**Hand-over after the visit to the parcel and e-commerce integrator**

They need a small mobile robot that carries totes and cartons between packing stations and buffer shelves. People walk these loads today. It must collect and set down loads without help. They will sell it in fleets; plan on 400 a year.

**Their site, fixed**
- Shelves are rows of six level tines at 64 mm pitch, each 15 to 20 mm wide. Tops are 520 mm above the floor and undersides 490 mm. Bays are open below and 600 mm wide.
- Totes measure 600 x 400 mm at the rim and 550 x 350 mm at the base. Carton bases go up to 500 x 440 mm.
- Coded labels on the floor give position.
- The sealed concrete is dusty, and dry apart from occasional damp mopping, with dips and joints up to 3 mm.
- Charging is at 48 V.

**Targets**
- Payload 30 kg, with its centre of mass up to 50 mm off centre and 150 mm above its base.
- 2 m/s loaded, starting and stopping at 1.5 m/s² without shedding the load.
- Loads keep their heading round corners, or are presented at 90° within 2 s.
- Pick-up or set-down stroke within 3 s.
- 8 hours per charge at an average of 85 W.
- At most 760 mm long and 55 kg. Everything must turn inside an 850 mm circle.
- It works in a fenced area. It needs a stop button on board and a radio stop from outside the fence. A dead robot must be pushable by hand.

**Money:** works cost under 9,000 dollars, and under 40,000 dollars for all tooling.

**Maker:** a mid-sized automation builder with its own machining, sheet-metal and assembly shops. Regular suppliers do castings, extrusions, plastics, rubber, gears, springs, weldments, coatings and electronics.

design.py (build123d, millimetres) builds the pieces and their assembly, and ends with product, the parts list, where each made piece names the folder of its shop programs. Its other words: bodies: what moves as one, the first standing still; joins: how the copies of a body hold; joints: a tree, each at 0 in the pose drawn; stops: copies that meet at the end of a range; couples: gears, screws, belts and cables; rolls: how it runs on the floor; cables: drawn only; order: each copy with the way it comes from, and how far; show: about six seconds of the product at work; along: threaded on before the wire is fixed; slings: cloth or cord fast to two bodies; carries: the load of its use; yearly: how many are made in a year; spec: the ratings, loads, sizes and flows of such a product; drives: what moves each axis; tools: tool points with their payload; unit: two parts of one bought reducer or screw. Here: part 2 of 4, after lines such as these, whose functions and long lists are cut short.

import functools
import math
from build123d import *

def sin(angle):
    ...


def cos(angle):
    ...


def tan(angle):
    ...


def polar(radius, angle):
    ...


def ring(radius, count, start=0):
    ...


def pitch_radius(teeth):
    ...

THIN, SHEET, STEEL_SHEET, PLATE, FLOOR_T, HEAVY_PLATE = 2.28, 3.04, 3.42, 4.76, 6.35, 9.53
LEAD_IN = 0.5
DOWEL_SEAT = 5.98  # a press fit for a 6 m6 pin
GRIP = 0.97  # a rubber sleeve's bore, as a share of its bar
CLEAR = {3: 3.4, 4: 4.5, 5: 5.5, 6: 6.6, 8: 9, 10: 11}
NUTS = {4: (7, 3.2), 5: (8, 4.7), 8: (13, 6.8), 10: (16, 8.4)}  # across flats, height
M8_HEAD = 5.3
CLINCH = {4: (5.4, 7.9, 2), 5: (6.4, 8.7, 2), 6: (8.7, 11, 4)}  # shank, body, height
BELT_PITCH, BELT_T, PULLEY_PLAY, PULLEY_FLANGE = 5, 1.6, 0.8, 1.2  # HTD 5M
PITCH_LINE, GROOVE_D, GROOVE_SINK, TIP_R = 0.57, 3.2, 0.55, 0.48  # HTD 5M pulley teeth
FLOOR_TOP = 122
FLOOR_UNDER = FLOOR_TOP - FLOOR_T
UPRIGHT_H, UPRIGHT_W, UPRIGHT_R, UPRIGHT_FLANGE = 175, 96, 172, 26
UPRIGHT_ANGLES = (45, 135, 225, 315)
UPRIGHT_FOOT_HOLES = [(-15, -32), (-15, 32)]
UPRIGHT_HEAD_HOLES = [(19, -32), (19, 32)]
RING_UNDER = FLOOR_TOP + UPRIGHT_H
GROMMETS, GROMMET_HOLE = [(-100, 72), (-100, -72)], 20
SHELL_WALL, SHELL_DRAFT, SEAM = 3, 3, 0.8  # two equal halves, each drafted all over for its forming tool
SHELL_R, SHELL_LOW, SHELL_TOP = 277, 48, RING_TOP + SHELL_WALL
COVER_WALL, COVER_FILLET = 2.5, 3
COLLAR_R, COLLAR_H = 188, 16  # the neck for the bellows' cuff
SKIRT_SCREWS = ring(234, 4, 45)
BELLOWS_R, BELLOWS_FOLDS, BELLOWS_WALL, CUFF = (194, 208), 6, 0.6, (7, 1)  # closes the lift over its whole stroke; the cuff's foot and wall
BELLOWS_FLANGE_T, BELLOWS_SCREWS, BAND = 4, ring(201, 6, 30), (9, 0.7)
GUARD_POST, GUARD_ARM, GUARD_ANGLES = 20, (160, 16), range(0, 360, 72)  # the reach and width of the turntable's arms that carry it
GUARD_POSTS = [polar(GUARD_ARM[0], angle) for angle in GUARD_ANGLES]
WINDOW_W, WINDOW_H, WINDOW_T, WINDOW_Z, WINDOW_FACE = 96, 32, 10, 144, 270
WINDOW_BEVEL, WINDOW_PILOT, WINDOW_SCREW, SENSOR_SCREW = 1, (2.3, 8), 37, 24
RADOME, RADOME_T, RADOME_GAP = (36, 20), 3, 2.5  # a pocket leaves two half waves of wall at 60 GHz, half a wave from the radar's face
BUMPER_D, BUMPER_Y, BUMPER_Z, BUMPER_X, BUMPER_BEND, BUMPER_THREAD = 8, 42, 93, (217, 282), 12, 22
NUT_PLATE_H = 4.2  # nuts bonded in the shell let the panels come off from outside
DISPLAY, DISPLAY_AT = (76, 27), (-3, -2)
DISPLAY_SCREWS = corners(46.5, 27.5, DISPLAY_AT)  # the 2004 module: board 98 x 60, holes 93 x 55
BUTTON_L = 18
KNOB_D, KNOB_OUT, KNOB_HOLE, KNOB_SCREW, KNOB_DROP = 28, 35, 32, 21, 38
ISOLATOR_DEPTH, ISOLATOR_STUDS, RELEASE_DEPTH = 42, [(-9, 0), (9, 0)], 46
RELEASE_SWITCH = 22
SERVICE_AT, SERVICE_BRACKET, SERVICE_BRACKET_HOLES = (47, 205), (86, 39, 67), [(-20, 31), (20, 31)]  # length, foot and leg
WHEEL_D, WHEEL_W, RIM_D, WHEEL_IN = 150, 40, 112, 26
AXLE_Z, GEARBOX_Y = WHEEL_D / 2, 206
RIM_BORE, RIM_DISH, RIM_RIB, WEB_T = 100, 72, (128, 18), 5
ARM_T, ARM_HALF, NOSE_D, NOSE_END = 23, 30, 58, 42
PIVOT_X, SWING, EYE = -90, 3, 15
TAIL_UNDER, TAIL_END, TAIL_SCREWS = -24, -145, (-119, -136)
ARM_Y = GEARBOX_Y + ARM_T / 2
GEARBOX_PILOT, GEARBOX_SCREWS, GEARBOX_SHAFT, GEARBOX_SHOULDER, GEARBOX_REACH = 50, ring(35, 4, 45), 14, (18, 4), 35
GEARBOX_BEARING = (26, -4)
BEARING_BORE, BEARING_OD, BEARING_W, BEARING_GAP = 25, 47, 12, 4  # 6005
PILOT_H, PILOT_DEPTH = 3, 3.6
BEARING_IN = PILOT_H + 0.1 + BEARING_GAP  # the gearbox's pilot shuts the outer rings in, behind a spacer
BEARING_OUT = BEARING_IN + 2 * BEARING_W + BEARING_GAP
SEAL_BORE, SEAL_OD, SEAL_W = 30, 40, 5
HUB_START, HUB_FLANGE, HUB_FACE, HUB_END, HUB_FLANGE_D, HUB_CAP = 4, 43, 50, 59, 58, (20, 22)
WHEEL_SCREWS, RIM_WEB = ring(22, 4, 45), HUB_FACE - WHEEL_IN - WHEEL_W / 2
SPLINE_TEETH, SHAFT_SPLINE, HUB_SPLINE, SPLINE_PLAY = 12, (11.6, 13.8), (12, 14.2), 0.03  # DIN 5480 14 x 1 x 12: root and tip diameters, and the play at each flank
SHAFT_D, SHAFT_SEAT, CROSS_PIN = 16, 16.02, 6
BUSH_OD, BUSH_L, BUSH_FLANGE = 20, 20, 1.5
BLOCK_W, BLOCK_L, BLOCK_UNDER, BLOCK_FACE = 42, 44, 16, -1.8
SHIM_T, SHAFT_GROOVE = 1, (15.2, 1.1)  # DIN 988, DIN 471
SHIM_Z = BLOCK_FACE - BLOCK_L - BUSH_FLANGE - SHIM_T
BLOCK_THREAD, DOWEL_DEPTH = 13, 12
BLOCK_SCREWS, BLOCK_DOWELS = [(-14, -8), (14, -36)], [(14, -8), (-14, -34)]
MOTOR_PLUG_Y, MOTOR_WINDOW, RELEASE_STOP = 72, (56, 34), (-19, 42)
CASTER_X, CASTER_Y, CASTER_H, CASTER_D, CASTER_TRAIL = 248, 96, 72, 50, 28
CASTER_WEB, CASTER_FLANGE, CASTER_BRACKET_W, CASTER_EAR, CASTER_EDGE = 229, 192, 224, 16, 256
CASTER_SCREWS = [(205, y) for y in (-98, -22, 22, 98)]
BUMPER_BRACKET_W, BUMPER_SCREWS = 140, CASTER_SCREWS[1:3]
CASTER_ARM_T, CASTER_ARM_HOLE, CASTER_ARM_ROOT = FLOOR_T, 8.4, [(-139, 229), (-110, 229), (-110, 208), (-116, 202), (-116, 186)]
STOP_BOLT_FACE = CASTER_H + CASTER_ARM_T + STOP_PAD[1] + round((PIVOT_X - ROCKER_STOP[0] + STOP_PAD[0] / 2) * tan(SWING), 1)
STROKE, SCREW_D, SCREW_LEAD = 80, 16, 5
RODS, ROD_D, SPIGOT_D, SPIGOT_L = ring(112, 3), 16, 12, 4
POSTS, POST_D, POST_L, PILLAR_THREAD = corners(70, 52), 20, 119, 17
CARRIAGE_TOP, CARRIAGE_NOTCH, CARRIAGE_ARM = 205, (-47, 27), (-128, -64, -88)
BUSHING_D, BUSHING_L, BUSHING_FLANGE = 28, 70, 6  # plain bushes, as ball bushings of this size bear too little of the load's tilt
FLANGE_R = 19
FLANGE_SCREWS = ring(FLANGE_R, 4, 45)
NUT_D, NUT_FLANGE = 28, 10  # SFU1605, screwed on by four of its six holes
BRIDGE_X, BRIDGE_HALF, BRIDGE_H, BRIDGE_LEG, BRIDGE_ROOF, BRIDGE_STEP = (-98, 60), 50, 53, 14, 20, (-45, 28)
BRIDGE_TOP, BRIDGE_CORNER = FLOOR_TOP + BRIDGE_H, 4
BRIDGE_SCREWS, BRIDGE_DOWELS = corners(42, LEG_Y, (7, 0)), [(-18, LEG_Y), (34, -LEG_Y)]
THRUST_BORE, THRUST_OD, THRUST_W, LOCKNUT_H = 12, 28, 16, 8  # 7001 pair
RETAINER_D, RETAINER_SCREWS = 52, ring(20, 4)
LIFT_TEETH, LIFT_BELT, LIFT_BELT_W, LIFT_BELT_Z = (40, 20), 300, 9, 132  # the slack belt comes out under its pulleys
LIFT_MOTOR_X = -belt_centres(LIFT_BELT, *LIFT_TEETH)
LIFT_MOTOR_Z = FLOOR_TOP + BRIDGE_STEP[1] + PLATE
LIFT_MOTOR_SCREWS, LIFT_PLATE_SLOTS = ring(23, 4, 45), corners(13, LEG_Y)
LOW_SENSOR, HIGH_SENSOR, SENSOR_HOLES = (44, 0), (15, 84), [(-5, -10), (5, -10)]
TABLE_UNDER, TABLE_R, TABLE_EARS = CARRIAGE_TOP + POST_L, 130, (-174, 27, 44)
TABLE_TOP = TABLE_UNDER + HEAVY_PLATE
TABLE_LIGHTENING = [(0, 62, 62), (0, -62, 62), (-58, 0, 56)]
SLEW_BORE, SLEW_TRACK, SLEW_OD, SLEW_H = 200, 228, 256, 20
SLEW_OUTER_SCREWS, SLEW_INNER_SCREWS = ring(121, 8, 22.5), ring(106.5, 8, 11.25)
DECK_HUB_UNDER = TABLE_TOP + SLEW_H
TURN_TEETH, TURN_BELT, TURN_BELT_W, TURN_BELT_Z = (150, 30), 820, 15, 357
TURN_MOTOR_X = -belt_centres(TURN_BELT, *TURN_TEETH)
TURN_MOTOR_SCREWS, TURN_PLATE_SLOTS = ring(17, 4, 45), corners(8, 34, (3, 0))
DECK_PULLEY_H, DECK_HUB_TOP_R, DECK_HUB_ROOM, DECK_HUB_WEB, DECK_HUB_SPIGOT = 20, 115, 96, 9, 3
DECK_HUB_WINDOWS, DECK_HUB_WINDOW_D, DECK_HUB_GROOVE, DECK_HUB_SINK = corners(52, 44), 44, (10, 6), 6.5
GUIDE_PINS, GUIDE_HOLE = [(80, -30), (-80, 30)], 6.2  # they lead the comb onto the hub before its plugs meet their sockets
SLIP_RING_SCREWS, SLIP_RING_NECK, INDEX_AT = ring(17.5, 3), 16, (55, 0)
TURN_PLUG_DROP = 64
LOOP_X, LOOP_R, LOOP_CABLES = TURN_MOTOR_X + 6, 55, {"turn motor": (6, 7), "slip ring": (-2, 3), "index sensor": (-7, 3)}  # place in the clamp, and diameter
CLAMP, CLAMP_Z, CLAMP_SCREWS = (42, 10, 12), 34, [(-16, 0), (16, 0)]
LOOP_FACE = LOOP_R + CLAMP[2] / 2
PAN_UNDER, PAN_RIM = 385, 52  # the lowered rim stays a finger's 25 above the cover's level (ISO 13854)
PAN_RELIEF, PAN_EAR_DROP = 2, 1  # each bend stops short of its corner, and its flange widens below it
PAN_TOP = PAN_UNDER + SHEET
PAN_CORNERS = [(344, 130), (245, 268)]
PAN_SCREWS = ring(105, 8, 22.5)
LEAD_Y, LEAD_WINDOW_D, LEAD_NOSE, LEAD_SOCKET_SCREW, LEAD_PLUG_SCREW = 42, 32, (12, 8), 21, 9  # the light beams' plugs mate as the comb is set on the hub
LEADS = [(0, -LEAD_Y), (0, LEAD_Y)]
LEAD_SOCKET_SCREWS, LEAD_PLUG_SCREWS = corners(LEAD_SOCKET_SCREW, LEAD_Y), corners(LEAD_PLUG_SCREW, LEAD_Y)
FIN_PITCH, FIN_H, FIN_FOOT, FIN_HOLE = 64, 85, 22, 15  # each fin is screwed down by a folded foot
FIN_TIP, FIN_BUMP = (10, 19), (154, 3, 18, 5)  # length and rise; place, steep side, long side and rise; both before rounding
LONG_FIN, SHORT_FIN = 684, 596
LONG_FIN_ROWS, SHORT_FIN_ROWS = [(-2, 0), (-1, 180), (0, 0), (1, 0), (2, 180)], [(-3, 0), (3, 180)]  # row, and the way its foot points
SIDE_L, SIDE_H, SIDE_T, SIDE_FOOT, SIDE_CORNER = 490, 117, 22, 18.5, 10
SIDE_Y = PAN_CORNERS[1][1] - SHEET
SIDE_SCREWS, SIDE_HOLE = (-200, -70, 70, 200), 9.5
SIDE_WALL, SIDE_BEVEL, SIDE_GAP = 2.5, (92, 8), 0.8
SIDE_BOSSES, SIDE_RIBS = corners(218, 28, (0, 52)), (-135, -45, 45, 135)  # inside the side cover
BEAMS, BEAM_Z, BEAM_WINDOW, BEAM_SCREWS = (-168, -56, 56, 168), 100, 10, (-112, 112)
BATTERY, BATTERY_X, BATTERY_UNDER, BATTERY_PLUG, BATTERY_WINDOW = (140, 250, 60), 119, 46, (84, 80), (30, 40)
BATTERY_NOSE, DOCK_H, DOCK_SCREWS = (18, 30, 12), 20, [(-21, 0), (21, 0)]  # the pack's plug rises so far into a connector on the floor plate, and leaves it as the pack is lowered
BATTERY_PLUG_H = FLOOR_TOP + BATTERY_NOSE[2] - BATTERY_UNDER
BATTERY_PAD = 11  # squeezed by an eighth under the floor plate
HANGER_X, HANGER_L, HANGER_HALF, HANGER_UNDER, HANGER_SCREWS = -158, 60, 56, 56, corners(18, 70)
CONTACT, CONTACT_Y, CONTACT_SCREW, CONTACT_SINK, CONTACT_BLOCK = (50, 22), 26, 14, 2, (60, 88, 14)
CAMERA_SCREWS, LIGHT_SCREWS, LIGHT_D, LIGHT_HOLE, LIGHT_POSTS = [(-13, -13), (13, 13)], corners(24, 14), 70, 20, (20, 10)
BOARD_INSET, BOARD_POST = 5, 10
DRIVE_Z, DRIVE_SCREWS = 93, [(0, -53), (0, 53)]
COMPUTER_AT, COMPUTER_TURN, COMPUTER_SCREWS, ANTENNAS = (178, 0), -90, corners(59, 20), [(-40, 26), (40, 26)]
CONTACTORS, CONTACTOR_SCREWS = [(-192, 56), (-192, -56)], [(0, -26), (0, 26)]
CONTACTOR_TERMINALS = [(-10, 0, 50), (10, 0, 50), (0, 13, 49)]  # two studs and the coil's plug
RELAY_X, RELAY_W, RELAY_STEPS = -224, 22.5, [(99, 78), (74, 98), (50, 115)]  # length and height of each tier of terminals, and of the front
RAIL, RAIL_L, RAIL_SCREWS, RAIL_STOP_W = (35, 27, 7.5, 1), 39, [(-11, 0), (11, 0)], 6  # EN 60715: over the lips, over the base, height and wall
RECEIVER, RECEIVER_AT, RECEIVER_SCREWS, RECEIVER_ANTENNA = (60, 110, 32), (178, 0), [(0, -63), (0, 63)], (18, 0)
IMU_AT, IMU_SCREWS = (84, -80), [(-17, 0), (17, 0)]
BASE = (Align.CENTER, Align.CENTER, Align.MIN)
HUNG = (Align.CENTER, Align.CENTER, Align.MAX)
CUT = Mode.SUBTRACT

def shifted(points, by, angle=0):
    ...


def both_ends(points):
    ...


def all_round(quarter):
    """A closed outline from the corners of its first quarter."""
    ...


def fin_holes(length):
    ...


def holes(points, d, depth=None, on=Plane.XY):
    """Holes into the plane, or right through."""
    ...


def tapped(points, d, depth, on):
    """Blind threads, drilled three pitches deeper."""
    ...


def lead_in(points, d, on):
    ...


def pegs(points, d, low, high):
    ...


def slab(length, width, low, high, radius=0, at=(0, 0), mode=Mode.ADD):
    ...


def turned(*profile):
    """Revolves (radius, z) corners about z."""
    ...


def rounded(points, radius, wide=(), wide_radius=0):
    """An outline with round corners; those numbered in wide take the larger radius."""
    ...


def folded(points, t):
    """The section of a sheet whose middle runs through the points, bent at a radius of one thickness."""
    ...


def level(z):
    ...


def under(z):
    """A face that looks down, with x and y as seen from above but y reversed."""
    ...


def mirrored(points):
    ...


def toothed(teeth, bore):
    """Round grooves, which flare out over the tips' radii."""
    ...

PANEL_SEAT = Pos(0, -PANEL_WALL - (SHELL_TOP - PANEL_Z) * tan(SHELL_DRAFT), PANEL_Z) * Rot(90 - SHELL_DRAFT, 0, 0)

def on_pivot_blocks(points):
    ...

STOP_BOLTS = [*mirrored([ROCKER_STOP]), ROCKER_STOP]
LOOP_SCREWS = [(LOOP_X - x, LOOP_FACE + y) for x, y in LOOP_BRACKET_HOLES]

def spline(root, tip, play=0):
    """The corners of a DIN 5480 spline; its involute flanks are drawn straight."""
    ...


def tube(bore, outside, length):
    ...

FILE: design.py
def make_tyre():
    half, tread = WHEEL_W / 2, WHEEL_D / 2
    with BuildPart() as tyre:
        with BuildSketch(Plane.XZ) as section:
            with BuildLine():
                Polyline((tread - 1.5, half), (RIM_D / 2, half), (RIM_D / 2, -half), (tread - 1.5, -half))
                ThreePointArc((tread - 1.5, -half), (tread, 0), (tread - 1.5, half))
            make_face()
            fillet(section.vertices().group_by(Axis.X)[-1], 7)
        revolve(axis=Axis.Z)
        Cylinder(RIM_RIB[0] / 2, RIM_RIB[1], mode=CUT)
    return tyre.part


def make_hub_ring():
    with BuildPart() as washer:
        add(tube(SEAL_BORE + 0.6, HUB_FLANGE_D, SHEET))
        holes(WHEEL_SCREWS, CLEAR[5])
    return washer.part


# ---------------------------------------------------------------- Lift and turn

BRIDGE_THREADS = [(RETAINER_SCREWS, 4, 11, BRIDGE_H), (shifted(SENSOR_HOLES, LOW_SENSOR, 180), 3, 7, BRIDGE_H), (shifted(LIFT_PLATE_SLOTS, (LIFT_MOTOR_X, 0)), 5, 13, BRIDGE_STEP[1])]


def make_lift_bridge():
    """Stands on two legs over the belt, and holds the ball screw's bearings."""
    left, right = BRIDGE_X
    step_x, step_z = BRIDGE_STEP
    with BuildPart() as bridge:
        slab(right - left, 2 * BRIDGE_HALF, 0, BRIDGE_H, BRIDGE_CORNER, ((left + right) / 2, 0))
        slab(300, 2 * (BRIDGE_HALF - BRIDGE_LEG), 0, BRIDGE_H - BRIDGE_ROOF, mode=CUT)
        slab(100, 200, step_z, BRIDGE_H, at=(step_x - 50, 0), mode=CUT)
        holes([(0, 0)], THRUST_OD - 4)
        holes([(0, 0)], THRUST_OD, THRUST_W, level(BRIDGE_H))
        lead_in([(0, 0)], THRUST_OD, level(BRIDGE_H))
        holes(BRIDGE_SCREWS, CLEAR[5])
        holes(mirrored(BRIDGE_DOWELS), DOWEL_SEAT, DOWEL_DEPTH, under(0))
        for places, size, depth, z in BRIDGE_THREADS:
            tapped(places, size, depth, level(z))
    return bridge.part


def make_bearing_retainer():
    with BuildPart() as retainer:
        add(tube(THRUST_OD - 5, RETAINER_D, SHEET))
        holes(RETAINER_SCREWS, CLEAR[4])
    return retainer.part


def motor_plate(length, width, pilot, slots):
    """The slots let the motor move 2 each way to tension its belt."""
    with BuildPart() as plate:
        with BuildSketch():
            RectangleRounded(length, width, 8)
            Circle(pilot / 2, mode=CUT)
            with Locations(*slots):
                SlotCenterToCenter(4, CLEAR[5], mode=CUT)
        extrude(amount=PLATE)
    return plate.part


def make_lift_motor_plate():
    with BuildPart() as plate:
        add(motor_plate(48, 2 * BRIDGE_HALF + 4, 30.3, LIFT_PLATE_SLOTS))
        holes(LIFT_MOTOR_SCREWS, 4)
    return plate.part


def make_turn_motor_plate():
    with BuildPart() as plate:
        add(motor_plate(44, 2 * TABLE_EARS[2], 26.3, TURN_PLATE_SLOTS))
        holes(TURN_MOTOR_SCREWS, CLEAR[4])
    return plate.part


def pillar(d, length):
    """A round bar with a tapped spigot at each end."""
    r, spigot, c = d / 2, SPIGOT_D / 2 - 0.02, LEAD_IN
    end = [(0, -SPIGOT_L), (spigot - c, -SPIGOT_L), (spigot, c - SPIGOT_L), (spigot, 0), (r - c, 0), (r, c)]
    with BuildPart() as bar:
        turned(*end, *((x, length - z) for x, z in reversed(end)))
        tapped([(0, 0)], 6, PILLAR_THREAD, level(length + SPIGOT_L))
        tapped([(0, 0)], 6, PILLAR_THREAD, under(-SPIGOT_L))
    return bar.part


def make_guide_rod():
    return pillar(ROD_D, UPRIGHT_H)


def make_lift_post():
    return pillar(POST_D, POST_L)


BUSHING_SCREWS = [p for k, at in enumerate(RODS) for p in shifted(FLANGE_SCREWS, at, 120 * k)]


def make_lift_carriage():
    (notch_x, notch_y), (reach, near, far), back = CARRIAGE_NOTCH, CARRIAGE_ARM, -88
    front, notch = [(133, 26), (84, 66), (-44, 133), (back, 108)], [(back, notch_y), (notch_x, notch_y)]
    arm = [(back, near), (reach, near), (reach, far), (back, far)]
    with BuildPart() as carriage:
        extrude(rounded([*front, *notch, *mirrored(notch[::-1]), *arm, *mirrored(front[::-1])], 8), HEAVY_PLATE)
        holes([(5, 52), (5, -52)], 44)
        holes(RODS, BUSHING_D)
        holes([(0, 0)], NUT_D)
        holes(POSTS, SPIGOT_D)
        holes(BUSHING_SCREWS + mirrored(LOOP_SCREWS), 4)
        holes(FLANGE_SCREWS, CLEAR[5])
        holes([LOW_SENSOR], 8)
        lead_in(RODS, BUSHING_D, level(HEAVY_PLATE))
    return carriage.part


def make_turntable_plate():
    reach, inner, outer = TABLE_EARS
    with BuildPart() as table:
        with BuildSketch():
            Circle(TABLE_R)
            with Locations((reach / 2, 0)):
                RectangleRounded(-reach, 2 * outer, 8)
            with Locations(*(Rot(0, 0, angle) * Pos(GUARD_ARM[0] / 2, 0) for angle in GUARD_ANGLES)):
                SlotCenterToCenter(*GUARD_ARM)
            with Locations((-TABLE_R - 40, 0)):
                RectangleRounded(80, 2 * inner, 4, mode=CUT)
        extrude(amount=HEAVY_PLATE)
        for x, y, d in TABLE_LIGHTENING:
            holes([(x, y)], d)
        holes([(0, 0)], 14)
        holes(POSTS, SPIGOT_D)
        holes(SLEW_OUTER_SCREWS + shifted(TURN_PLATE_SLOTS, (TURN_MOTOR_X, 0)), 5)
        holes(shifted(SENSOR_HOLES, INDEX_AT) + GUARD_POSTS, 3)
    return table.part


def deck_hub_blank():
    top, sleeve, low = PAN_UNDER - DECK_HUB_UNDER, SLEW_BORE / 2 - 0.03, -DECK_HUB_SPIGOT
    with BuildPart() as hub:
        turned((DECK_HUB_ROOM, low), (sleeve - LEAD_IN, low), (sleeve, low + LEAD_IN), (sleeve, DECK_PULLEY_H), (DECK_HUB_TOP_R, DECK_PULLEY_H),
               (DECK_HUB_TOP_R, top), (SLIP_RING_NECK / 2, top), (SLIP_RING_NECK / 2, top - DECK_HUB_WEB), (DECK_HUB_ROOM, top - DECK_HUB_WEB))
    return hub.part


def make_deck_hub():
    """The deck's seat; its sleeve centres the large pulley on the slewing ring, and its screws pass through that pulley."""
    top = PAN_UNDER - DECK_HUB_UNDER
    with BuildPart() as hub:
        add(deck_hub_blank())
        holes(DECK_HUB_WINDOWS, DECK_HUB_WINDOW_D)
        holes(LEADS, LEAD_WINDOW_D)
        slab(DECK_HUB_GROOVE[0], 300, top - DECK_HUB_GROOVE[1], top, mode=CUT)
        holes(SLEW_INNER_SCREWS, CLEAR[6])
        holes(SLEW_INNER_SCREWS, 11, DECK_HUB_SINK, level(top))
        holes(PAN_SCREWS, 6)
        holes(SLIP_RING_SCREWS + LEAD_SOCKET_SCREWS, 3)
        holes([INDEX_AT, *GUIDE_PINS], DOWEL_SEAT)
    return hub.part


# ---------------------------------------------------------------- Deck

def fin_places(rows):
    return [((0, row * FIN_PITCH), turn) for row, turn in rows]


FIN_SCREWS = [p for length, rows in ((LONG_FIN, LONG_FIN_ROWS), (SHORT_FIN, SHORT_FIN_ROWS)) for at, turn in fin_places(rows) for p in shifted(fin_holes(length), at, turn)]
SIDE_PLATE_SCREWS = both_ends([(x, SIDE_HOLE - SIDE_Y) for x in SIDE_SCREWS])
BEAM_LEAD_HOLES, BEAM_LEAD_HOLE = both_ends([(0, SIDE_HOLE - SIDE_Y)]), 7


def make_deck_pan():
    """Eight flanges fold down and close at the corners."""
    t, relief = SHEET, PAN_RELIEF
    outline = [Vector(*p) for p in all_round(PAN_CORNERS)]
    ways = [(b - a).normalized() for a, b in zip(outline, outline[1:] + outline[:1])]
    closing = [tan(a.get_angle(b) / 2) for a, b in zip(ways[-1:] + ways, ways + ways[:1])]
    flat, flanges = [], []
    for k, way in enumerate(ways):
        out, length = Vector(way.Y, -way.X), (outline[(k + 1) % 8] - outline[k]).length
        start, end = 2 * t * closing[k] + relief, length - 2 * t * closing[k + 1] - relief
        flat += [outline[k] + way * s - out * 2 * t for s in (start, end)]
        flanges.append((Plane(outline[k], x_dir=out, z_dir=-way), start, end, t * closing[k] + 0.3, length - t * closing[k + 1] - 0.3))
    with BuildPart() as pan:
        with BuildSketch():
            Polygon(*flat, align=None)
        extrude(amount=t)
        for plane, start, end, ear_start, ear_end in flanges:
            extrude(plane.offset(-end) * folded([(-3 * t, t / 2), (-t / 2, t / 2), (-t / 2, -3 * t)], t), end - start)
            with BuildSketch(plane.offset(-ear_end)):
                Polygon((-t, t - PAN_RIM), (0, t - PAN_RIM), (0, -t - PAN_EAR_DROP), (-t, -t - PAN_EAR_DROP), align=None)
            extrude(amount=ear_end - ear_start)
        holes(PAN_SCREWS, CLEAR[6])
        holes([INDEX_AT], 8)  # the index pin lets the comb on one way round only
        holes(GUIDE_PINS[:1], GUIDE_HOLE)
        with BuildSketch():
            with Locations(GUIDE_PINS[1]):
                SlotCenterToCenter(2, GUIDE_HOLE, rotation=math.degrees(math.atan2(*GUIDE_PINS[1][::-1])))
        extrude(amount=t, mode=CUT)
        holes(LEAD_PLUG_SCREWS, CLEAR[3])
        holes(SKIRT_SCREWS, CLEAR[4])
        holes(FIN_SCREWS, CLINCH[4][0])
        holes(SIDE_PLATE_SCREWS, CLINCH[5][0])
        holes(BEAM_LEAD_HOLES, BEAM_LEAD_HOLE)
    return pan.part


def fin(length):
    """Its pointed tips and two saw teeth, all steep toward the middle, keep the load from sliding."""
    end, (tip, rise), (at, steep, slope, bump) = length / 2, FIN_TIP, FIN_BUMP
    edge = [(end, -5), (end, FIN_H + rise), (end - tip, FIN_H), (at + slope, FIN_H), (at, FIN_H + bump), (at - steep, FIN_H)]
    with BuildPart() as blade:
        extrude(Plane.YZ * folded([(FIN_FOOT - SHEET / 2, SHEET / 2), (0, SHEET / 2), (0, FIN_H + 20)], SHEET), end, both=True)
        extrude(Plane.XZ * rounded([*edge, *((-x, z) for x, z in reversed(edge))], 2), FIN_FOOT, both=True, mode=Mode.INTERSECT)
        holes(fin_holes(length), CLEAR[4])
    return blade.part


def make_long_fin():
    return fin(LONG_FIN)


def make_short_fin():
    return fin(SHORT_FIN)


def make_side_plate():
    """Drawn from its inner face, the foot toward +y."""
    middle = -SHEET / 2
    with BuildPart() as plate:
        extrude(Plane.YZ * folded([(SIDE_FOOT - SHEET, SHEET / 2), (middle, SHEET / 2), (middle, SIDE_H)], SHEET), SIDE_L / 2 - 4, both=True)
        with BuildSketch(Plane.XZ) as face:
            with Locations((0, 2 * SHEET + 1)):
                Rectangle(SIDE_L, SIDE_H - 2 * SHEET - 1, align=(Align.CENTER, Align.MIN))
            fillet(face.vertices().group_by(Axis.Y)[-1], SIDE_CORNER)
        extrude(amount=SHEET)
        with BuildSketch(Plane.XZ):
            with Locations((0, SIDE_H - 100)):
                RectangleRounded(SIDE_L, 200, SIDE_CORNER)
        extrude(amount=SIDE_FOOT, both=True, mode=Mode.INTERSECT)
        holes([(x, SIDE_HOLE) for x in SIDE_SCREWS], CLEAR[5])
        holes([(0, SIDE_HOLE)], BEAM_LEAD_HOLE)
        holes(SIDE_BOSSES, 4.2, on=Plane.XZ)
        holes([(x, BEAM_Z) for x in BEAM_SCREWS], 3, on=Plane.XZ)
    return plate.part


def side_body(inset):
    """The side cover's outside, or less a wall its inside: y is up and z toward the load."""
    depth, (knee, land) = SIDE_T - SHEET, SIDE_BEVEL
    slope = math.degrees(math.atan2(depth - land, SIDE_H - knee))
    with BuildPart() as body:
        with BuildSketch():
            with Locations((0, SIDE_H - 100)):
                RectangleRounded(SIDE_L - 2 * inset, 200 - 2 * inset, SIDE_CORNER - inset)
        extrude(amount=depth - inset, taper=2)
        split(bisect_by=Plane((0, knee, depth), z_dir=(0, sin(slope), cos(slope))).offset(-inset), keep=Keep.BOTTOM)
        fillet([e for e in body.edges() if min((e @ 0).Z, (e @ 1).Z) > 1], 4 - inset)
        split(bisect_by=Plane((0, SIDE_GAP, 0), z_dir=(0, cos(3), -sin(3))))
    return body.part


def make_side_cover():
    inside = SIDE_T - SHEET - SIDE_WALL
    with BuildPart() as cover:
        add(side_body(0))
        add(side_body(SIDE_WALL), mode=CUT)
        with Locations(*SIDE_BOSSES):
            Cone(3.4, 3.7, inside, align=BASE)
            Cone(1.45, 1.3, inside + 0.4, align=BASE, mode=CUT)
        with BuildSketch(level(inside)):
            with Locations(*((x, 48) for x in SIDE_RIBS)):
                Rectangle(1.5, 76)
        extrude(amount=-6, taper=1)
        wall = max(cover.faces().filter_by(Plane.XY).filter_by_position(Axis.Z, inside - 0.1, inside + 0.1), key=lambda f: f.area)
        fillet([edge for root in wall.inner_wires() for edge in root.edges()], 0.7)
        with BuildSketch():
            with Locations(*((x, BEAM_Z) for x in BEAMS)):
                RectangleRounded(BEAM_WINDOW + 1.6, BEAM_WINDOW + 1.6, 2.5)
        extrude(amount=SIDE_T, taper=3, mode=CUT)
    return cover.part


# ---------------------------------------------------------------- Standard parts

def socket(across, top, depth):
    with BuildSketch(level(top)) as hexagon:
        RegularPolygon(across / 2, 6, major_radius=False)
    extrude(hexagon.sketch, -depth, mode=CUT)


def hexagon(across, low, high):
    with BuildSketch(level(low)) as plan:
        RegularPolygon(across / 2, 6, major_radius=False)
    extrude(plan.sketch, high - low)


@functools.cache
def cap_screw(d, length):
    head, key = {3: (5.5, 2.5), 4: (7, 3), 5: (8.5, 4), 6: (10, 5), 8: (13, 6)}[d]
    with BuildPart() as screw:
        turned((0, -length), (d / 2, -length), (d / 2, 0), (head / 2, 0), (head / 2, 0.9 * d), (0.45 * head, d), (0, d))
        socket(key, d, 0.55 * d)
    return screw.part


@functools.cache
def button_screw(d, length):
    head, key = {3: (5.7, 2), 4: (7.6, 2.5), 5: (9.5, 3), 6: (10.5, 4)}[d]
    high = 0.55 * d
    with BuildPart() as screw:
        turned((0, -length), (d / 2, -length), (d / 2, 0), (head / 2, 0), (head / 2, 0.15 * high), (0.42 * head, 0.6 * high), (0.28 * head, high), (0, high))
        socket(key, high, 0.6 * high)
    return screw.part


def countersunk_screw(d, length):
    with BuildPart() as screw:
        turned((0, -length), (d / 2, -length), (d / 2, -0.62 * d), (1.12 * d, 0), (0, 0))
        socket({4: 2.5, 5: 3}[d], 0, 0.45 * d)
    return screw.part


@functools.cache
def tapping_screw(d, length):
    head, high = {2.9: (5.5, 2.4), 3.5: (6.6, 2.9)}[d]
    with BuildPart() as screw:
        turned((0, -length), (0.3, -length), (d / 2, 0.8 * d - length), (d / 2, 0), (head / 2, 0), (head / 2, 0.58 * high), (0.33 * head, high), (0, high))
        slab(d, 0.7, high / 2, high, mode=CUT)
        slab(0.7, d, high / 2, high, mode=CUT)
    return screw.part


def m8_bolt(length):
    with BuildPart() as bolt:
        hexagon(13, 0, M8_HEAD)
        Cylinder(4, length, align=HUNG)
    return bolt.part


@functools.cache
def set_screw(length):
    with BuildPart() as screw:
        Cylinder(1.5, length, align=HUNG)
        socket(1.5, 0, 1.5)
    return screw.part


@functools.cache
def nut(d):
    across, high = NUTS[d]
    with BuildPart() as body:
        hexagon(across, 0, high)
        holes([(0, 0)], d)
    return body.part


def lock_nut(d, top):
    across, high = NUTS[d]
    with BuildPart() as body:
        add(nut(d))
        turned((d / 2, high), (0.47 * across, high), (0.4 * across, top), (d / 2, top))
    return body.part


def nut_plate():
    with BuildPart() as body:
        Cylinder(6, 1, align=BASE)
        hexagon(NUTS[4][0], 1, NUT_PLATE_H)
        holes([(0, 0)], 4)
    return body.part


def button_nut():
    with BuildPart() as body:
        hexagon(16, 0, 5)
        holes([(0, 0)], 10)
    return body.part


@functools.cache
def clinch_nut(d):
    shank, body, high = CLINCH[d]
    with BuildPart() as clinch:
        turned((d / 2, -0.9), (shank / 2, -0.9), (shank / 2, 0), (body / 2, 0), (body / 2, high), (d / 2, high))
    return clinch.part


@functools.cache
def dowel(length):
    with BuildPart() as pin:
        Cylinder(3, length, align=BASE)
        chamfer(pin.edges().filter_by(GeomType.CIRCLE), 0.6)
    return pin.part


@functools.cache
def standoff(length):
    with BuildPart() as post:
        hexagon(5.5, 0, length)
        Cylinder(1.5, 6, align=HUNG)
        holes([(0, 0)], 3, 7, level(length))
    return post.part


def circlip(groove, outside, t):
    with BuildPart() as clip:
        add(tube(groove, outside, t))
        slab(outside, 2, 0, t, at=(outside / 2, 0), mode=CUT)
    return clip.part


def grommet(hole, bore, t, lip=3):
    with BuildPart() as rubber:
        turned((bore / 2, -2), (hole / 2, -2), (hole / 2 + 1, 0), (hole / 2, 0), (hole / 2, t), (hole / 2 + lip, t), (hole / 2 + lip, t + 2), (bore / 2, t + 2))
    return rubber.part


def pad(d, t):
    with BuildPart() as rubber:
        Cylinder(d / 2, t, align=HUNG)
    return rubber.part


def cable_saddle(width=8, height=10, wall=1.5):
    with BuildPart() as saddle:
        slab(12, width + 2 * wall, 0, height + 2 * wall)
        fillet(saddle.edges().filter_by(Axis.X).group_by(Axis.Z)[-1], wall)
        slab(12, width, wall, wall + height, mode=CUT)
    return saddle.part


def pivot_bush():
    bore = SHAFT_D / 2 + 0.025
    with BuildPart() as bush:
        turned((bore, BUSH_FLANGE), (bore, -BUSH_L), (BUSH_OD / 2, -BUSH_L), (BUSH_OD / 2, 0), (12, 0), (12, BUSH_FLANGE))
    return bush.part


def spring_pin():
    """Its slit is closed in the hole."""
    with BuildPart() as pin:
        Cylinder(CROSS_PIN / 2, 2 * EYE)
        chamfer(pin.edges().filter_by(GeomType.CIRCLE), 1, 0.4)
        holes([(0, 0)], 3.6)
    return pin.part


def collar_radius(z, out=0):
    return COLLAR_R + COVER_WALL / cos(SHELL_DRAFT) - z * tan(SHELL_DRAFT) + out


def bellows():
    """Drawn from the shoulder cover's underside, with the deck raised; its folds close to 20."""
    (inner, outer), (foot, wall), top = BELLOWS_R, CUFF, TABLE_TOP + STROKE + GUARD_POST - BELLOWS_FLANGE_T - SHELL_TOP
    step = (top - COLLAR_H) / (2 * BELLOWS_FOLDS + 1)
    folds = [(outer if k % 2 else inner, COLLAR_H + k * step) for k in range(1, 2 * BELLOWS_FOLDS + 2)]
    thick = BELLOWS_WALL * math.hypot(1, (outer - inner) / step)
    with BuildPart() as boot:
        turned((collar_radius(COLLAR_H), COLLAR_H), (collar_radius(foot), foot), (collar_radius(foot, wall), foot), (collar_radius(COLLAR_H, wall), COLLAR_H),
               *folds, *((r - thick, z) for r, z in reversed(folds)))
    return boot.part


def bellows_flange():
    with BuildPart() as flange:
        add(tube(2 * BELLOWS_R[0], 2 * BELLOWS_R[1], BELLOWS_FLANGE_T))
        holes(BELLOWS_SCREWS, 3)
    return flange.part


def band_clamp():
    """Drawn closed on the cuff, with its worm and housing as one block."""
    (foot, wall), (width, t) = CUFF, BAND
    with BuildPart() as band:
        turned(*((collar_radius(z, wall + out), z) for z, out in ((foot, 0), (foot, t), (foot + width, t), (foot + width, 0))))
        slab(24, 9, foot, foot + width, 2, (0, collar_radius(foot, wall) + 4.5))
    return band.part


def din_rail():
    lips, base, height, t = RAIL
    with BuildPart() as rail:
        slab(RAIL_L, base, 0, height)
        slab(RAIL_L, lips, height - t, height)
        slab(RAIL_L, base - 2 * t, t, height, mode=CUT)
        holes(RAIL_SCREWS, CLEAR[4])
    return rail.part


def rail_foot(width):
    """Two hooks that snap under the rail's lips; z = 0 is the rail's top."""
    lips, _, _, t = RAIL
    slab(width, lips + 7, -3, 0)
    slab(width, lips, -t, 0, mode=CUT)
    slab(width, lips - 1.2, -3, 0, mode=CUT)


def rail_stop():
    with BuildPart() as stop:
        rail_foot(RAIL_STOP_W)
        slab(RAIL_STOP_W, RAIL[0] + 7, 0, 27)
    return stop.part


def cable_clamp():
    """Its two halves are drawn closed, as one piece."""
    length, height, depth = CLAMP
    with BuildPart() as clamp:
        slab(length, height, 0, depth, 2)
        for x, d in LOOP_CABLES.values():
            holes([(x, depth / 2)], d, on=Plane.XZ)
        holes(CLAMP_SCREWS, 4)
    return clamp.part


def lead_socket():
    """Drawn from the underside of the hub's web; its insert floats 1 each way on the flange, and its lead enters a tower on the slip ring's side."""
    with BuildPart() as case:
        slab(2 * LEAD_SOCKET_SCREW + 8, 14, -3, 0, 3)
        slab(20, 14, -9, 2, 2)
        slab(10, 6, -3, DECK_HUB_WEB - 0.5, 1, (0, 9.5))
        slab(*LEAD_NOSE, -5, 2, mode=CUT)
        holes(both_ends([(LEAD_SOCKET_SCREW, 0)]), CLEAR[3])
    return case.part


def lead_plug():
    """Drawn from the pan's underside."""
    with BuildPart() as case:
        slab(2 * LEAD_PLUG_SCREW + 8, 12, -6.5, 0, 2)
        slab(LEAD_NOSE[0] - 0.06, LEAD_NOSE[1] - 0.06, -DECK_HUB_WEB - 4.5, -6.5)
        chamfer(case.edges().group_by(Axis.Z)[0], 1.5)
        holes(both_ends([(LEAD_PLUG_SCREW, 0)]), 3, 6)
    return case.part


def hub_cap():
    with BuildPart() as cap:
        turned((0, 1.5), (0, 0), (8.5, 0), (8.5, -6), (HUB_CAP[0] / 2 / GRIP, -6), (HUB_CAP[0] / 2 / GRIP, 0), (12, 0), (10, 1.5))
    return cap.part


# ---------------------------------------------------------------- Bought units
# Each is drawn by its outside and its mounting: rotors, gears, brakes, encoders and balls are left out

def caster_stem():
    with BuildPart() as stem:
        turned((0, 20), (5, 20), (5, 0), (15, 0), (18, -3), (18, -7), (4, -7), (4, -10), (9, -10), (9, -12), (0, -12))
    return stem.part


def caster_fork():
    axle = (-CASTER_TRAIL, CASTER_D / 2 - CASTER_H)
    with BuildPart() as fork:
        extrude(Plane.XZ * rounded([(14, -9), (-15, -9), (axle[0] - 9, axle[1] - 1), (axle[0] + 2, axle[1] - 10), (14, -24)], 4), 13, both=True)
        with Locations((0, 0, -7.1)):
            Cylinder(19, 8, align=HUNG)
        slab(100, 21.6, -CASTER_H, -15.1, mode=CUT)
        holes([(0, 0)], 8.1)
        holes([(0, 0)], 18.2, 6, level(-9.9))
        with Locations((axle[0], 0, axle[1])):
            Cylinder(3, 32, rotation=(90, 0, 0))
        with Locations((axle[0], -15, axle[1]), (axle[0], 15, axle[1])):
            Cylinder(5, 4, rotation=(90, 0, 0))
    return fork.part


def caster_wheel():
    with BuildPart() as wheel:
        Cylinder(CASTER_D / 2, 20)
        fillet(wheel.edges().filter_by(GeomType.CIRCLE), 7)
        holes([(0, 0)], 30, 1.5, level(10))
        holes([(0, 0)], 30, 1.5, under(-10))
        Cylinder(6, 21.4)
        holes([(0, 0)], 6.1)
    return wheel.part


def keyed_shaft(d, length, key, key_from, key_to):
    with BuildPart() as shaft:
        turned((0, -8), (d / 2 + 2, -8), (d / 2 + 2, 0.3), (d / 2, 0.3), (d / 2, length - LEAD_IN), (d / 2 - LEAD_IN, length), (0, length))
        slab(key, key, key_from, key_to, at=(d / 2 - 0.1 * key, 0))
    return shaft.part


def splined_shaft():
    (collar, shoulder), (bearing, face), r = GEARBOX_SHOULDER, GEARBOX_BEARING, SHAFT_SPLINE[1] / 2
    with BuildPart() as shaft:
        with BuildSketch():
            Polygon(*spline(*SHAFT_SPLINE), align=None)
        extrude(amount=GEARBOX_REACH)
        turned((0, -8), (bearing / 2, -8), (bearing / 2, face), (collar / 2, face), (collar / 2, shoulder), (GEARBOX_SHAFT / 2, shoulder), (GEARBOX_SHAFT / 2, 12), (r - 2, 16), (0, 16))
    return shaft.part

def wheel_gearmotor():
    """60 square flange, 50 x 3 pilot, four M5 on 70; beside its plug is the stop for the brake release's cable."""
    with BuildPart() as case:
        slab(60, 60, -11, 0, 5)
        pegs([(0, 0)], 58, -50, -11)
        slab(60, 60, -118, -50, 10)
        slab(56, 56, -165, -118, 12)
        slab(20, 12, MOTOR_PLUG_Y - 10 - GEARBOX_Y, MOTOR_PLUG_Y + 10 - GEARBOX_Y, 2, (0, 32))
        slab(9, 20, MOTOR_PLUG_Y - 5 - GEARBOX_Y, MOTOR_PLUG_Y + 5 - GEARBOX_Y, 2, (RELEASE_STOP[0], RELEASE_STOP[1] - 10))
        pegs([(0, 0)], GEARBOX_PILOT - 0.04, 0, PILOT_H)
        holes([(0, 0)], GEARBOX_SHOULDER[0] + 0.1, PILOT_H + 8.1, level(PILOT_H))
        holes([(0, 0)], GEARBOX_BEARING[0] + 0.1, GEARBOX_BEARING[1] + 8.2, level(GEARBOX_BEARING[1] + 0.1))
        holes(GEARBOX_SCREWS, 5, 10)
    return case.part


def lift_motor():
    """40 square flange, 30 pilot, four holes on 46; the shaft points to +z."""
    with BuildPart() as case:
        slab(40, 40, -76, 0, 2)
        slab(38, 38, -112, -76, 4)
        holes(LIFT_MOTOR_SCREWS, 9, 110, level(-6))
        slab(12, 16, -26, -10, 2, (-24, 0))
        pegs([(0, 0)], 30, 0, 2.5)
        holes([(0, 0)], 12.1, 10.6, level(2.5))
        holes(LIFT_MOTOR_SCREWS, CLEAR[4])
    return case.part


def turn_gearmotor():
    """26 pilot, four M4 on 34."""
    with BuildPart() as case:
        pegs([(0, 0)], 42, -42, 0)
        slab(42, 42, -56, -42, 4)
        slab(40, 40, -140, -56, 7)
        slab(38, 38, -168, -140, 7)
        slab(16, 9, -TURN_PLUG_DROP - 7, -TURN_PLUG_DROP + 7, 2, (0, -22))
        pegs([(0, 0)], 26, 0, 2)
        holes([(0, 0)], 14.1, 10.1, level(2))
        holes(TURN_MOTOR_SCREWS, 4, 9)
    return case.part


def set_screw_height(width, hub):
    return width + 2 * PULLEY_PLAY + PULLEY_FLANGE + hub / 2


def pulley(teeth, width, bore, hub_d, hub, flanged=True):
    """HTD 5M, keyed, with a set screw in its hub; z = 0 is where the teeth begin."""
    face = width + 2 * PULLEY_PLAY
    top = face + PULLEY_FLANGE
    with BuildPart() as wheel:
        extrude(toothed(teeth, bore), face)
        if flanged:
            pegs([(0, 0)], 2 * pitch_radius(teeth) + 4, -PULLEY_FLANGE, 0)
            pegs([(0, 0)], 2 * pitch_radius(teeth) + 4, face, top)
        pegs([(0, 0)], hub_d, face, top + hub)
        holes([(0, 0)], bore)
        slab(bore / 2 + 1.4, 3, -5, 50, at=(bore / 4 + 0.7, 0), mode=CUT)
        holes([(0, set_screw_height(width, hub))], 3, hub_d / 2, Plane.XZ.offset(hub_d / 2))
    return wheel.part


def deck_pulley():
    with BuildPart() as wheel:
        extrude(toothed(TURN_TEETH[0], SLEW_BORE), DECK_PULLEY_H)
        holes(SLEW_INNER_SCREWS, CLEAR[6])
    return wheel.part


def belt(teeth, width, centres):
    """Lies on the tips of both pulleys' teeth; its own teeth are left off."""
    big, little = (pitch_radius(z) - PITCH_LINE for z in teeth)
    lean = math.degrees(math.asin((big - little) / centres))
    with BuildPart() as band:
        for out, mode in ((BELT_T, Mode.ADD), (0, CUT)):
            a, b = polar(big + out, 90 + lean), shifted([polar(little + out, 90 + lean)], (-centres, 0))[0]
            with BuildSketch():
                with BuildLine():
                    ThreePointArc(*mirrored([a]), (big + out, 0), a)
                    Line(a, b)
                    ThreePointArc(b, (-centres - little - out, 0), *mirrored([b]))
                    Line(*mirrored([b, a]))
                make_face()
            extrude(amount=width, mode=mode)
    return band.part


def ball_screw():
    """Drawn from the shoulder on its bearings."""
    with BuildPart() as screw:
        turned((0, -44), (5, -44), (5, -25.5), (THRUST_BORE / 2, -25.5), (THRUST_BORE / 2, 0), (SCREW_D / 2, 0), (SCREW_D / 2, 133), (SCREW_D / 2 - 1, 134), (0, 134))
        slab(2.2, 3, -42, -28, at=(4.9, 0))
    return screw.part


def ball_nut():
    with BuildPart() as body:
        Cylinder(24, NUT_FLANGE, align=HUNG)
        slab(60, 40, -NUT_FLANGE, 0, mode=Mode.INTERSECT)
        Cylinder(NUT_D / 2 - 0.02, 32, align=BASE)
        chamfer(body.edges().group_by(Axis.Z)[-1], 2 * LEAD_IN)
        holes([(0, 0)], SCREW_D + 0.1)
        holes(FLANGE_SCREWS + ring(FLANGE_R, 2), CLEAR[5])
    return body.part


def screw_locknut():
    with BuildPart() as body:
        hexagon(19, 0, 5.5)
        Cylinder(8, LOCKNUT_H, align=BASE)
        holes([(0, 0)], THRUST_BORE)
    return body.part


def linear_bushing():
    with BuildPart() as bushing:
        slab(37, 37, 0, BUSHING_FLANGE, 4)
        Cylinder(BUSHING_D / 2 - 0.02, BUSHING_L - BUSHING_FLANGE, align=HUNG)
        holes([(0, 0)], ROD_D + 0.04)
        holes(FLANGE_SCREWS, CLEAR[4], 7, level(BUSHING_FLANGE))
        holes(FLANGE_SCREWS, 7.5, 4.1, level(BUSHING_FLANGE))
    return bushing.part


def slewing_race(inner):
    """One of the two rings, which meet along the balls' track."""
    r = SLEW_TRACK / 2 + (-0.03 if inner else 0.03)
    low, high, far = (2, SLEW_H, SLEW_BORE / 2) if inner else (0, SLEW_H - 2, SLEW_OD / 2)
    with BuildPart() as race:
        turned((far, low), (r, low), (r, 7), (r + 2, 10), (r, 13), (r, high), (far, high))
        if inner:
            holes(SLEW_INNER_SCREWS, 6)
        else:
            holes(SLEW_OUTER_SCREWS, CLEAR[5])
            holes(SLEW_OUTER_SCREWS, 9.5, 5.5, level(high))
    return race.part


SLIP_RING_L = 38


def slip_ring_body():
    with BuildPart() as body:
        turned((0, 8), (6, 8), (6, 0), (22, 0), (22, -2.5), (11, -2.5), (11, -SLIP_RING_L), (4.05, -SLIP_RING_L), (4.05, 10 - SLIP_RING_L), (0, 10 - SLIP_RING_L))
        holes(SLIP_RING_SCREWS, CLEAR[3])
    return body.part


def slip_ring_stub():
    with BuildPart() as stub:
        Cylinder(4, 22, align=BASE)
    return stub.part


def proximity_sensor():
    """Its sensing face is over the origin, and its lead leaves toward -y."""
    with BuildPart() as sensor:
        slab(20, 28, 0, 8, 2, (0, -4))
        holes(SENSOR_HOLES, CLEAR[3])
        holes(SENSOR_HOLES, 6, 3.2, level(8))
    return sensor.part


def light_array():
    with BuildPart() as bar:
        slab(2 * BEAMS[-1] + 24, 13, 0, 7, 2)
        pegs([(x, 0) for x in BEAMS], 7, 7, 11)
        slab(10, 10, 2, 12, 1, (0, -11))
        holes([(x, 0) for x in BEAM_SCREWS], CLEAR[3])
        holes([(x, 0) for x in BEAM_SCREWS], 6, 2, level(7))
    return bar.part


def battery():
    with BuildPart() as pack:
        slab(*BATTERY[:2], 0, BATTERY[2], 8)
        fillet(pack.edges().filter_by(Plane.XY), 3)
        slab(*BATTERY_NOSE[:2], BATTERY[2], BATTERY_PLUG_H, 3, (BATTERY_PLUG[0] - BATTERY_X, BATTERY_PLUG[1]))
        chamfer(pack.edges().group_by(Axis.Z)[-1], 2)
    return pack.part


def battery_connector():
    """Its insert floats 2 each way on the flange."""
    length, width, depth = BATTERY_NOSE
    with BuildPart() as case:
        slab(2 * DOCK_SCREWS[1][0] + 10, 14, 0, 3, 4)
        slab(length + 12, width + 12, 0, DOCK_H, 3)
        slab(length + 0.06, width + 0.06, 0, depth + 1.5, 3, mode=CUT)
        chamfer(case.faces().sort_by(Axis.Z)[0].inner_wires()[0].edges(), 2)
        holes(DOCK_SCREWS, CLEAR[4])
    return case.part


def battery_pad():
    with BuildPart() as rubber:
        slab(100, 12, 0, BATTERY_PAD)
    return rubber.part


DRIVE_PLUGS, DRIVE_PLUG_OUT, DRIVE_PLUG_HALF = {"supply": -36, "motor": -8, "brake": 13, "bus": 34}, 32, 12


def servo_drive():
    with BuildPart() as drive:
        slab(64, 118, 0, 3, 3)
        slab(64, 94, 3, 25, 3)
        for y in DRIVE_PLUGS.values():
            slab(2 * DRIVE_PLUG_HALF, 14, 25, DRIVE_PLUG_OUT + 6, 2, (0, y))
        holes(DRIVE_SCREWS, CLEAR[4])
    return drive.part


def computer():
    with BuildPart() as case:
        slab(130, 56, 0, 3, 3)
        slab(104, 74, 0, 32, 4)
        for x in range(-24, 25, 8):
            slab(2.5, 66, 32, 39, at=(x, 0))
        for x in (-40, 40):
            slab(14, 30, 32, 38, 1, (x, -14))
        pegs(ANTENNAS, 6.35, 32, 40)
        holes(COMPUTER_SCREWS, CLEAR[3])
    return case.part


def antenna():
    with BuildPart() as stub:
        turned((0, 8.5), (3.175, 8.5), (3.175, 0), (5, 0), (5, 16), (4, 18), (3.5, 60), (0, 62))
    return stub.part


def contactor():
    with BuildPart() as case:
        slab(20, 64, 0, 3, 6)
        Cylinder(19, 44, align=BASE)
        *studs, coil = CONTACTOR_TERMINALS
        pegs([at[:2] for at in studs], 9, 44, studs[0][2])
        slab(8, 6, 44, coil[2], 1, coil[:2])
        holes(CONTACTOR_SCREWS, CLEAR[4])
    return case.part


def knob_unit(width, depth):
    """A case that is screwed on behind a bracket, with its knob in front."""
    with BuildPart() as unit:
        slab(38, 52, -SHEET - 8, -SHEET, 6)
        slab(width, 32, -depth, -SHEET - 8, 5)
        turned((0, -SHEET), (9, -SHEET), (9, KNOB_OUT - 13), (KNOB_D / 2, KNOB_OUT - 11), (KNOB_D / 2, KNOB_OUT - 2), (KNOB_D / 2 - 2, KNOB_OUT), (0, KNOB_OUT))
        holes([(0, -KNOB_SCREW), (0, KNOB_SCREW)], 4)
    return unit.part


def battery_isolator():
    with BuildPart() as switch:
        add(knob_unit(36, ISOLATOR_DEPTH))
        pegs(ISOLATOR_STUDS, 10, -ISOLATOR_DEPTH - 10, -ISOLATOR_DEPTH)
        slab(5, KNOB_D - 6, KNOB_OUT, KNOB_OUT + 8, 2)
    return switch.part


def brake_release():
    """The knob's rod forces the two contacts in the block on its case open before it lifts the brakes."""
    with BuildPart() as release:
        add(knob_unit(22, RELEASE_DEPTH))
        slab(22, 14, -RELEASE_DEPTH, 30 - RELEASE_DEPTH, 1, (0, -RELEASE_SWITCH))
    return release.part


def safety_relay():
    """The 22.5 case for an EN 60715 rail, with two tiers of plug-in terminals at each end."""
    with BuildPart() as case:
        rail_foot(RELAY_W)
        for length, height in RELAY_STEPS:
            slab(RELAY_W, length, 0, height)
    return case.part


def stop_receiver():
    length, width, height = RECEIVER
    with BuildPart() as case:
        slab(24, 2 * RECEIVER_SCREWS[1][1] + 12, 0, 3, 5)
        slab(length, width, 0, height, 6)
        pegs([RECEIVER_ANTENNA], 6.35, height, height + 8)
        slab(14, 8, 8, 20, 1, (-18, -width / 2 - 3))
        holes(RECEIVER_SCREWS, CLEAR[4])
    return case.part


def inertial_sensor():
    with BuildPart() as case:
        slab(44, 22, 0, 3, 4)
        slab(22, 22, 3, 14, 2)
        pegs([(0, 0)], 7, 14, 18)
        holes(IMU_SCREWS, CLEAR[4])
    return case.part


def camera():
    with BuildPart() as case:
        slab(36, 36, 0, 14, 3)
        pegs([(0, 0)], 16, 14, 29)
        holes([(0, 0)], 11, 1.5, level(29))
        slab(6, 10, 3, 11, 1, (-20, 0))
        holes(mirrored(CAMERA_SCREWS), CLEAR[3])
    return case.part


def obstacle_sensor():
    with BuildPart() as case:
        slab(58, 22, -14, 0, 3)
        slab(30, 11, 0, THIN + WINDOW_T - RADOME_T - RADOME_GAP, 2)
        slab(10, 5, -11, -3, 1, (0, 13))
        holes([(-SENSOR_SCREW, 0), (SENSOR_SCREW, 0)], 3, 8)
    return case.part


def display():
    with BuildPart() as module:
        slab(*DISPLAY, 0, 2)
        slab(97, 40, -8, 0, 1)
        slab(98, 60, -9.6, -8, 2)
        slab(16, 8, -16, -9.6, 1, (-30, -22))
        pegs(shifted(DISPLAY_SCREWS, (-DISPLAY_AT[0], -DISPLAY_AT[1])), 5.5, -8, 0)
        holes(shifted(DISPLAY_SCREWS, (-DISPLAY_AT[0], -DISPLAY_AT[1])), 3, 7)
    return module.part


def stop_button():
    """For a 22 mm hole, IEC 60947-5-1."""
    with BuildPart() as button:
        turned((0, -14), (11, -14), (11, 0), (13.5, 0), (13.5, 4), (9, 5), (9, 9), (14, 10), (14, 15), (10, 18), (0, 19))
    return button.part


def stop_contacts():
    with BuildPart() as block_:
        slab(30, 30, -40, 0, 5)
        holes([(0, 0)], 22, 14)
    return block_.part


def push_button():
    with BuildPart() as switch:
        turned((0, -BUTTON_L), (4, -BUTTON_L), (4, -11), (5, -11), (5, 0), (6.5, 0), (6, 1.5), (4, 1.5), (4, 3.5), (3, 4.5), (0, 4.5))
    return switch.part


def lamp():
    with BuildPart() as led:
        turned((0, 0), (2.9, 0), (2.9, 1), (2.5, 1), (2.5, 6.1), (1.8, 7.9), (0, 8.6))
        slab(3, 0.5, -4, 0)
    return led.part


# ---------------------------------------------------------------- Where the copies lie

HERE, OVER = Location(), Rot(180, 0, 0)
RAISED = Pos(0, 0, STROKE)
SIDES = [Rot(0, 0, 0), Rot(0, 0, 180)]
AXLES = [side * Pos(0, -GEARBOX_Y, AXLE_Z) * Rot(90, 0, 0) for side in SIDES]
PIVOTS = [Pos(PIVOT_X, 0, 0) * axle for axle in AXLES]
BLOCKS = [pivot * Pos(0, 0, BLOCK_FACE) for pivot in PIVOTS]
UPRIGHTS = [Rot(0, 0, angle) * Pos(UPRIGHT_R, 0, FLOOR_TOP) for angle in UPRIGHT_ANGLES]
SERVOS = [upright * Pos(SHEET, 0, DRIVE_Z) * Plane.YZ.location for upright in UPRIGHTS]
ENDS = [side * Pos(WINDOW_FACE - WINDOW_T, 0, WINDOW_Z) * Plane.YZ.location for side in SIDES]
BUMPERS = [side * Pos(0, 0, BUMPER_Z) * Plane.YZ.location for side in SIDES]
PANELS = [side * PANEL_SEAT for side in SIDES]
CASTERS = [Pos(x, y, CASTER_H) for x, y in ((CASTER_X, -CASTER_Y), (CASTER_X, CASTER_Y), (-CASTER_X, -CASTER_Y), (-CASTER_X, CASTER_Y))]
SIDE_PLATES = [RAISED * side * Pos(0, -SIDE_Y, PAN_TOP) for side in SIDES]
SIDE_COVERS = [plate * Rot(0, 0, 180) * Rot(90, 0, 0) for plate in SIDE_PLATES]
HANGER = Pos(HANGER_X, 0, HANGER_UNDER)
CONTACT_FACE = CONTACT_BLOCK[2] - CONTACT_SINK + PLATE
LIGHT_Z = FLOOR_UNDER - LIGHT_POSTS[0]
LIFT_MOTOR = Pos(LIFT_MOTOR_X, 0, LIFT_MOTOR_Z)
TURN_MOTOR = RAISED * Pos(TURN_MOTOR_X, 0, TABLE_TOP)
SCREW_PULLEY = Pos(0, 0, LIFT_BELT_Z - PULLEY_PLAY) * Rot(0, 0, 90)
LIFT_PULLEY = Pos(LIFT_MOTOR_X, 0, LIFT_BELT_Z - PULLEY_PLAY)
TURN_PULLEY = RAISED * Pos(TURN_MOTOR_X, 0, TURN_BELT_Z + TURN_BELT_W + PULLEY_PLAY) * OVER
LOOPS = [RAISED * Pos(LOOP_X, -LOOP_FACE, CARRIAGE_TOP) * Rot(0, 0, 180), Pos(LOOP_X, LOOP_FACE, RING_UNDER) * Rot(0, 180, 0)]
CLAMPS = [bracket * Pos(0, 0, CLAMP_Z) * Plane.XZ.location for bracket in LOOPS]
SERVICE = Pos(*SERVICE_AT, RING_UNDER) * OVER
KNOB_FACE = SERVICE * Plane.XZ.location
COMPUTER = Pos(*COMPUTER_AT, FLOOR_TOP + BOARD_POST) * Rot(0, 0, COMPUTER_TURN)
RADIO = Pos(*RECEIVER_AT, RING_UNDER) * OVER
GUARD = RAISED * Pos(0, 0, TABLE_TOP + GUARD_POST)
LIFT_HUB, TURN_HUB = 6.5, 10
SENSORS = [Pos(*LOW_SENSOR, BRIDGE_TOP) * Rot(0, 0, 180), Pos(*HIGH_SENSOR, RING_UNDER) * Rot(0, 0, 90) * OVER, RAISED * Pos(*INDEX_AT, TABLE_TOP)]
HEAVY_WASHER_T, CENTRE = 3, [(0, 0)]
TOP_BUFFER = RING_UNDER - CARRIAGE_TOP - STROKE - BUSHING_FLANGE
LOW_BUFFER = CARRIAGE_TOP + BUSHING_FLANGE - BUSHING_L - FLOOR_TOP


def up(points, z, *frames):
    return [frame * Pos(x, y, z) for frame in frames or [HERE] for x, y in points]


def down(points, z, *frames):
    return [at * OVER for at in up(points, z, *frames)]


def set_screw_at(pulley_at, width, hub_d, hub):
    return [pulley_at * Pos(0, -hub_d / 2, set_screw_height(width, hub)) * Rot(90, 0, 0)]


AT = {
    "Floor plate": up(CENTRE, FLOOR_UNDER),
    "Grommet": up(GROMMETS, FLOOR_UNDER),
    "Upright": UPRIGHTS,
    "Upright washer": up(UPRIGHT_FOOT_HOLES, SHEET, *UPRIGHTS),
    "Upright screw, thread lock": up(UPRIGHT_FOOT_HOLES, SHEET + 1, *UPRIGHTS),
    "Upright nut": down(UPRIGHT_HEAD_HOLES, UPRIGHT_H - SHEET, *UPRIGHTS),
    "Servo mounting nut": down(DRIVE_SCREWS, -SHEET, *SERVOS),
    "Frame ring": up(CENTRE, RING_UNDER),
    "Frame ring screw": up(UPRIGHT_HEAD_HOLES, UPRIGHT_H + PLATE, *UPRIGHTS),
    "Caster bracket": up([(CASTER_WEB, 0)], CASTER_H),
    "Caster bracket nut": down(CASTER_SCREWS, FLOOR_UNDER - STEEL_SHEET),
    "Caster bracket screw": up(CASTER_SCREWS, FLOOR_TOP),
    "Bumper bracket": up([(CASTER_WEB, 0)], CASTER_H, SIDES[1]),
    "Bumper bracket nut": down(BUMPER_SCREWS, FLOOR_UNDER - STEEL_SHEET, SIDES[1]),
    "Bumper bracket screw": up(BUMPER_SCREWS, FLOOR_TOP, SIDES[1]),
    "Caster stem": CASTERS,
    "Caster fork": CASTERS,
    "Caster wheel": [at * Pos(-CASTER_TRAIL, 0, CASTER_D / 2 - CASTER_H) * Rot(90, 0, 0) for at in CASTERS],
    "Caster nut": up(CENTRE, STEEL_SHEET, *CASTERS[:2]) + up(CENTRE, CASTER_ARM_T, *CASTERS[2:]),
    "Bumper bar": up([(BUMPER_X[0], 0)], BUMPER_Z, *SIDES),
    "Bumper outer nut": up([(-BUMPER_Y, 0), (BUMPER_Y, 0)], CASTER_WEB, *BUMPERS),
    "Bumper inner nut": down([(-BUMPER_Y, 0), (BUMPER_Y, 0)], CASTER_WEB - STEEL_SHEET, *BUMPERS),

    "Pivot block": BLOCKS,
    "Pivot bush": [at for block_ in BLOCKS for at in [block_, *down(CENTRE, -BLOCK_L, block_)]],
    "Pivot shaft": PIVOTS,
    "Pivot shim": up(CENTRE, SHIM_Z, *PIVOTS),
    "Pivot circlip": up(CENTRE, SHIM_Z - SHAFT_GROOVE[1], *PIVOTS),
    "Arm pin": up([(PIVOT_X, -ARM_Y), (PIVOT_X, ARM_Y)], AXLE_Z),
    "Pivot dowel": up(on_pivot_blocks(BLOCK_DOWELS), FLOOR_UNDER - 10),
    "Pivot block screw": up(on_pivot_blocks(BLOCK_SCREWS), FLOOR_TOP),
    "Wheel arm": AXLES[:1],
    "Left wheel arm": AXLES[1:],
    "Outer bearing outer ring": up(CENTRE, BEARING_OUT - BEARING_W, *AXLES),
    "Outer bearing inner ring": up(CENTRE, BEARING_OUT - BEARING_W, *AXLES),
    "Inner bearing outer ring": up(CENTRE, BEARING_IN, *AXLES),
    "Inner bearing inner ring": up(CENTRE, BEARING_IN, *AXLES),
    "Outer spacer": [at for axle in AXLES for z in (BEARING_IN + BEARING_W, BEARING_IN - BEARING_GAP) for at in up(CENTRE, z, axle)],
    "Inner spacer": up(CENTRE, BEARING_IN + BEARING_W, *AXLES),
    "Hub seal": up(CENTRE, NOSE_END - SEAL_W, *AXLES),
    "Wheel hub": AXLES,
    "Hub circlip": up(CENTRE, BEARING_IN - 1.2, *AXLES),
    "Wheel gearmotor": AXLES,
    "Wheel gearmotor shaft": AXLES,
    "Gearmotor screw": up(GEARBOX_SCREWS, ARM_T, *AXLES),
    "Wheel rim": up(CENTRE, WHEEL_IN + WHEEL_W / 2, *AXLES),
    "Tyre": up(CENTRE, WHEEL_IN + WHEEL_W / 2, *AXLES),
    "Hub ring": up(CENTRE, HUB_FACE + WEB_T, *AXLES),
    "Wheel screw, thread lock": up(WHEEL_SCREWS, HUB_FACE + WEB_T + SHEET, *AXLES),
    "Hub cap": up(CENTRE, HUB_END, *AXLES),
    "Caster arm": down(CENTRE, CASTER_H + CASTER_ARM_T) + up(CENTRE, CASTER_H),
    "Caster arm screw, thread lock": up([(x, y) for y in (-ARM_Y, ARM_Y) for x in TAIL_SCREWS], CASTER_H + CASTER_ARM_T),
    "Droop stop": down(STOP_BOLTS, CASTER_H + CASTER_ARM_T),
    "Stop bolt": down(STOP_BOLTS, STOP_BOLT_FACE + M8_HEAD),
    "Stop bolt nut": up(STOP_BOLTS, FLOOR_TOP),
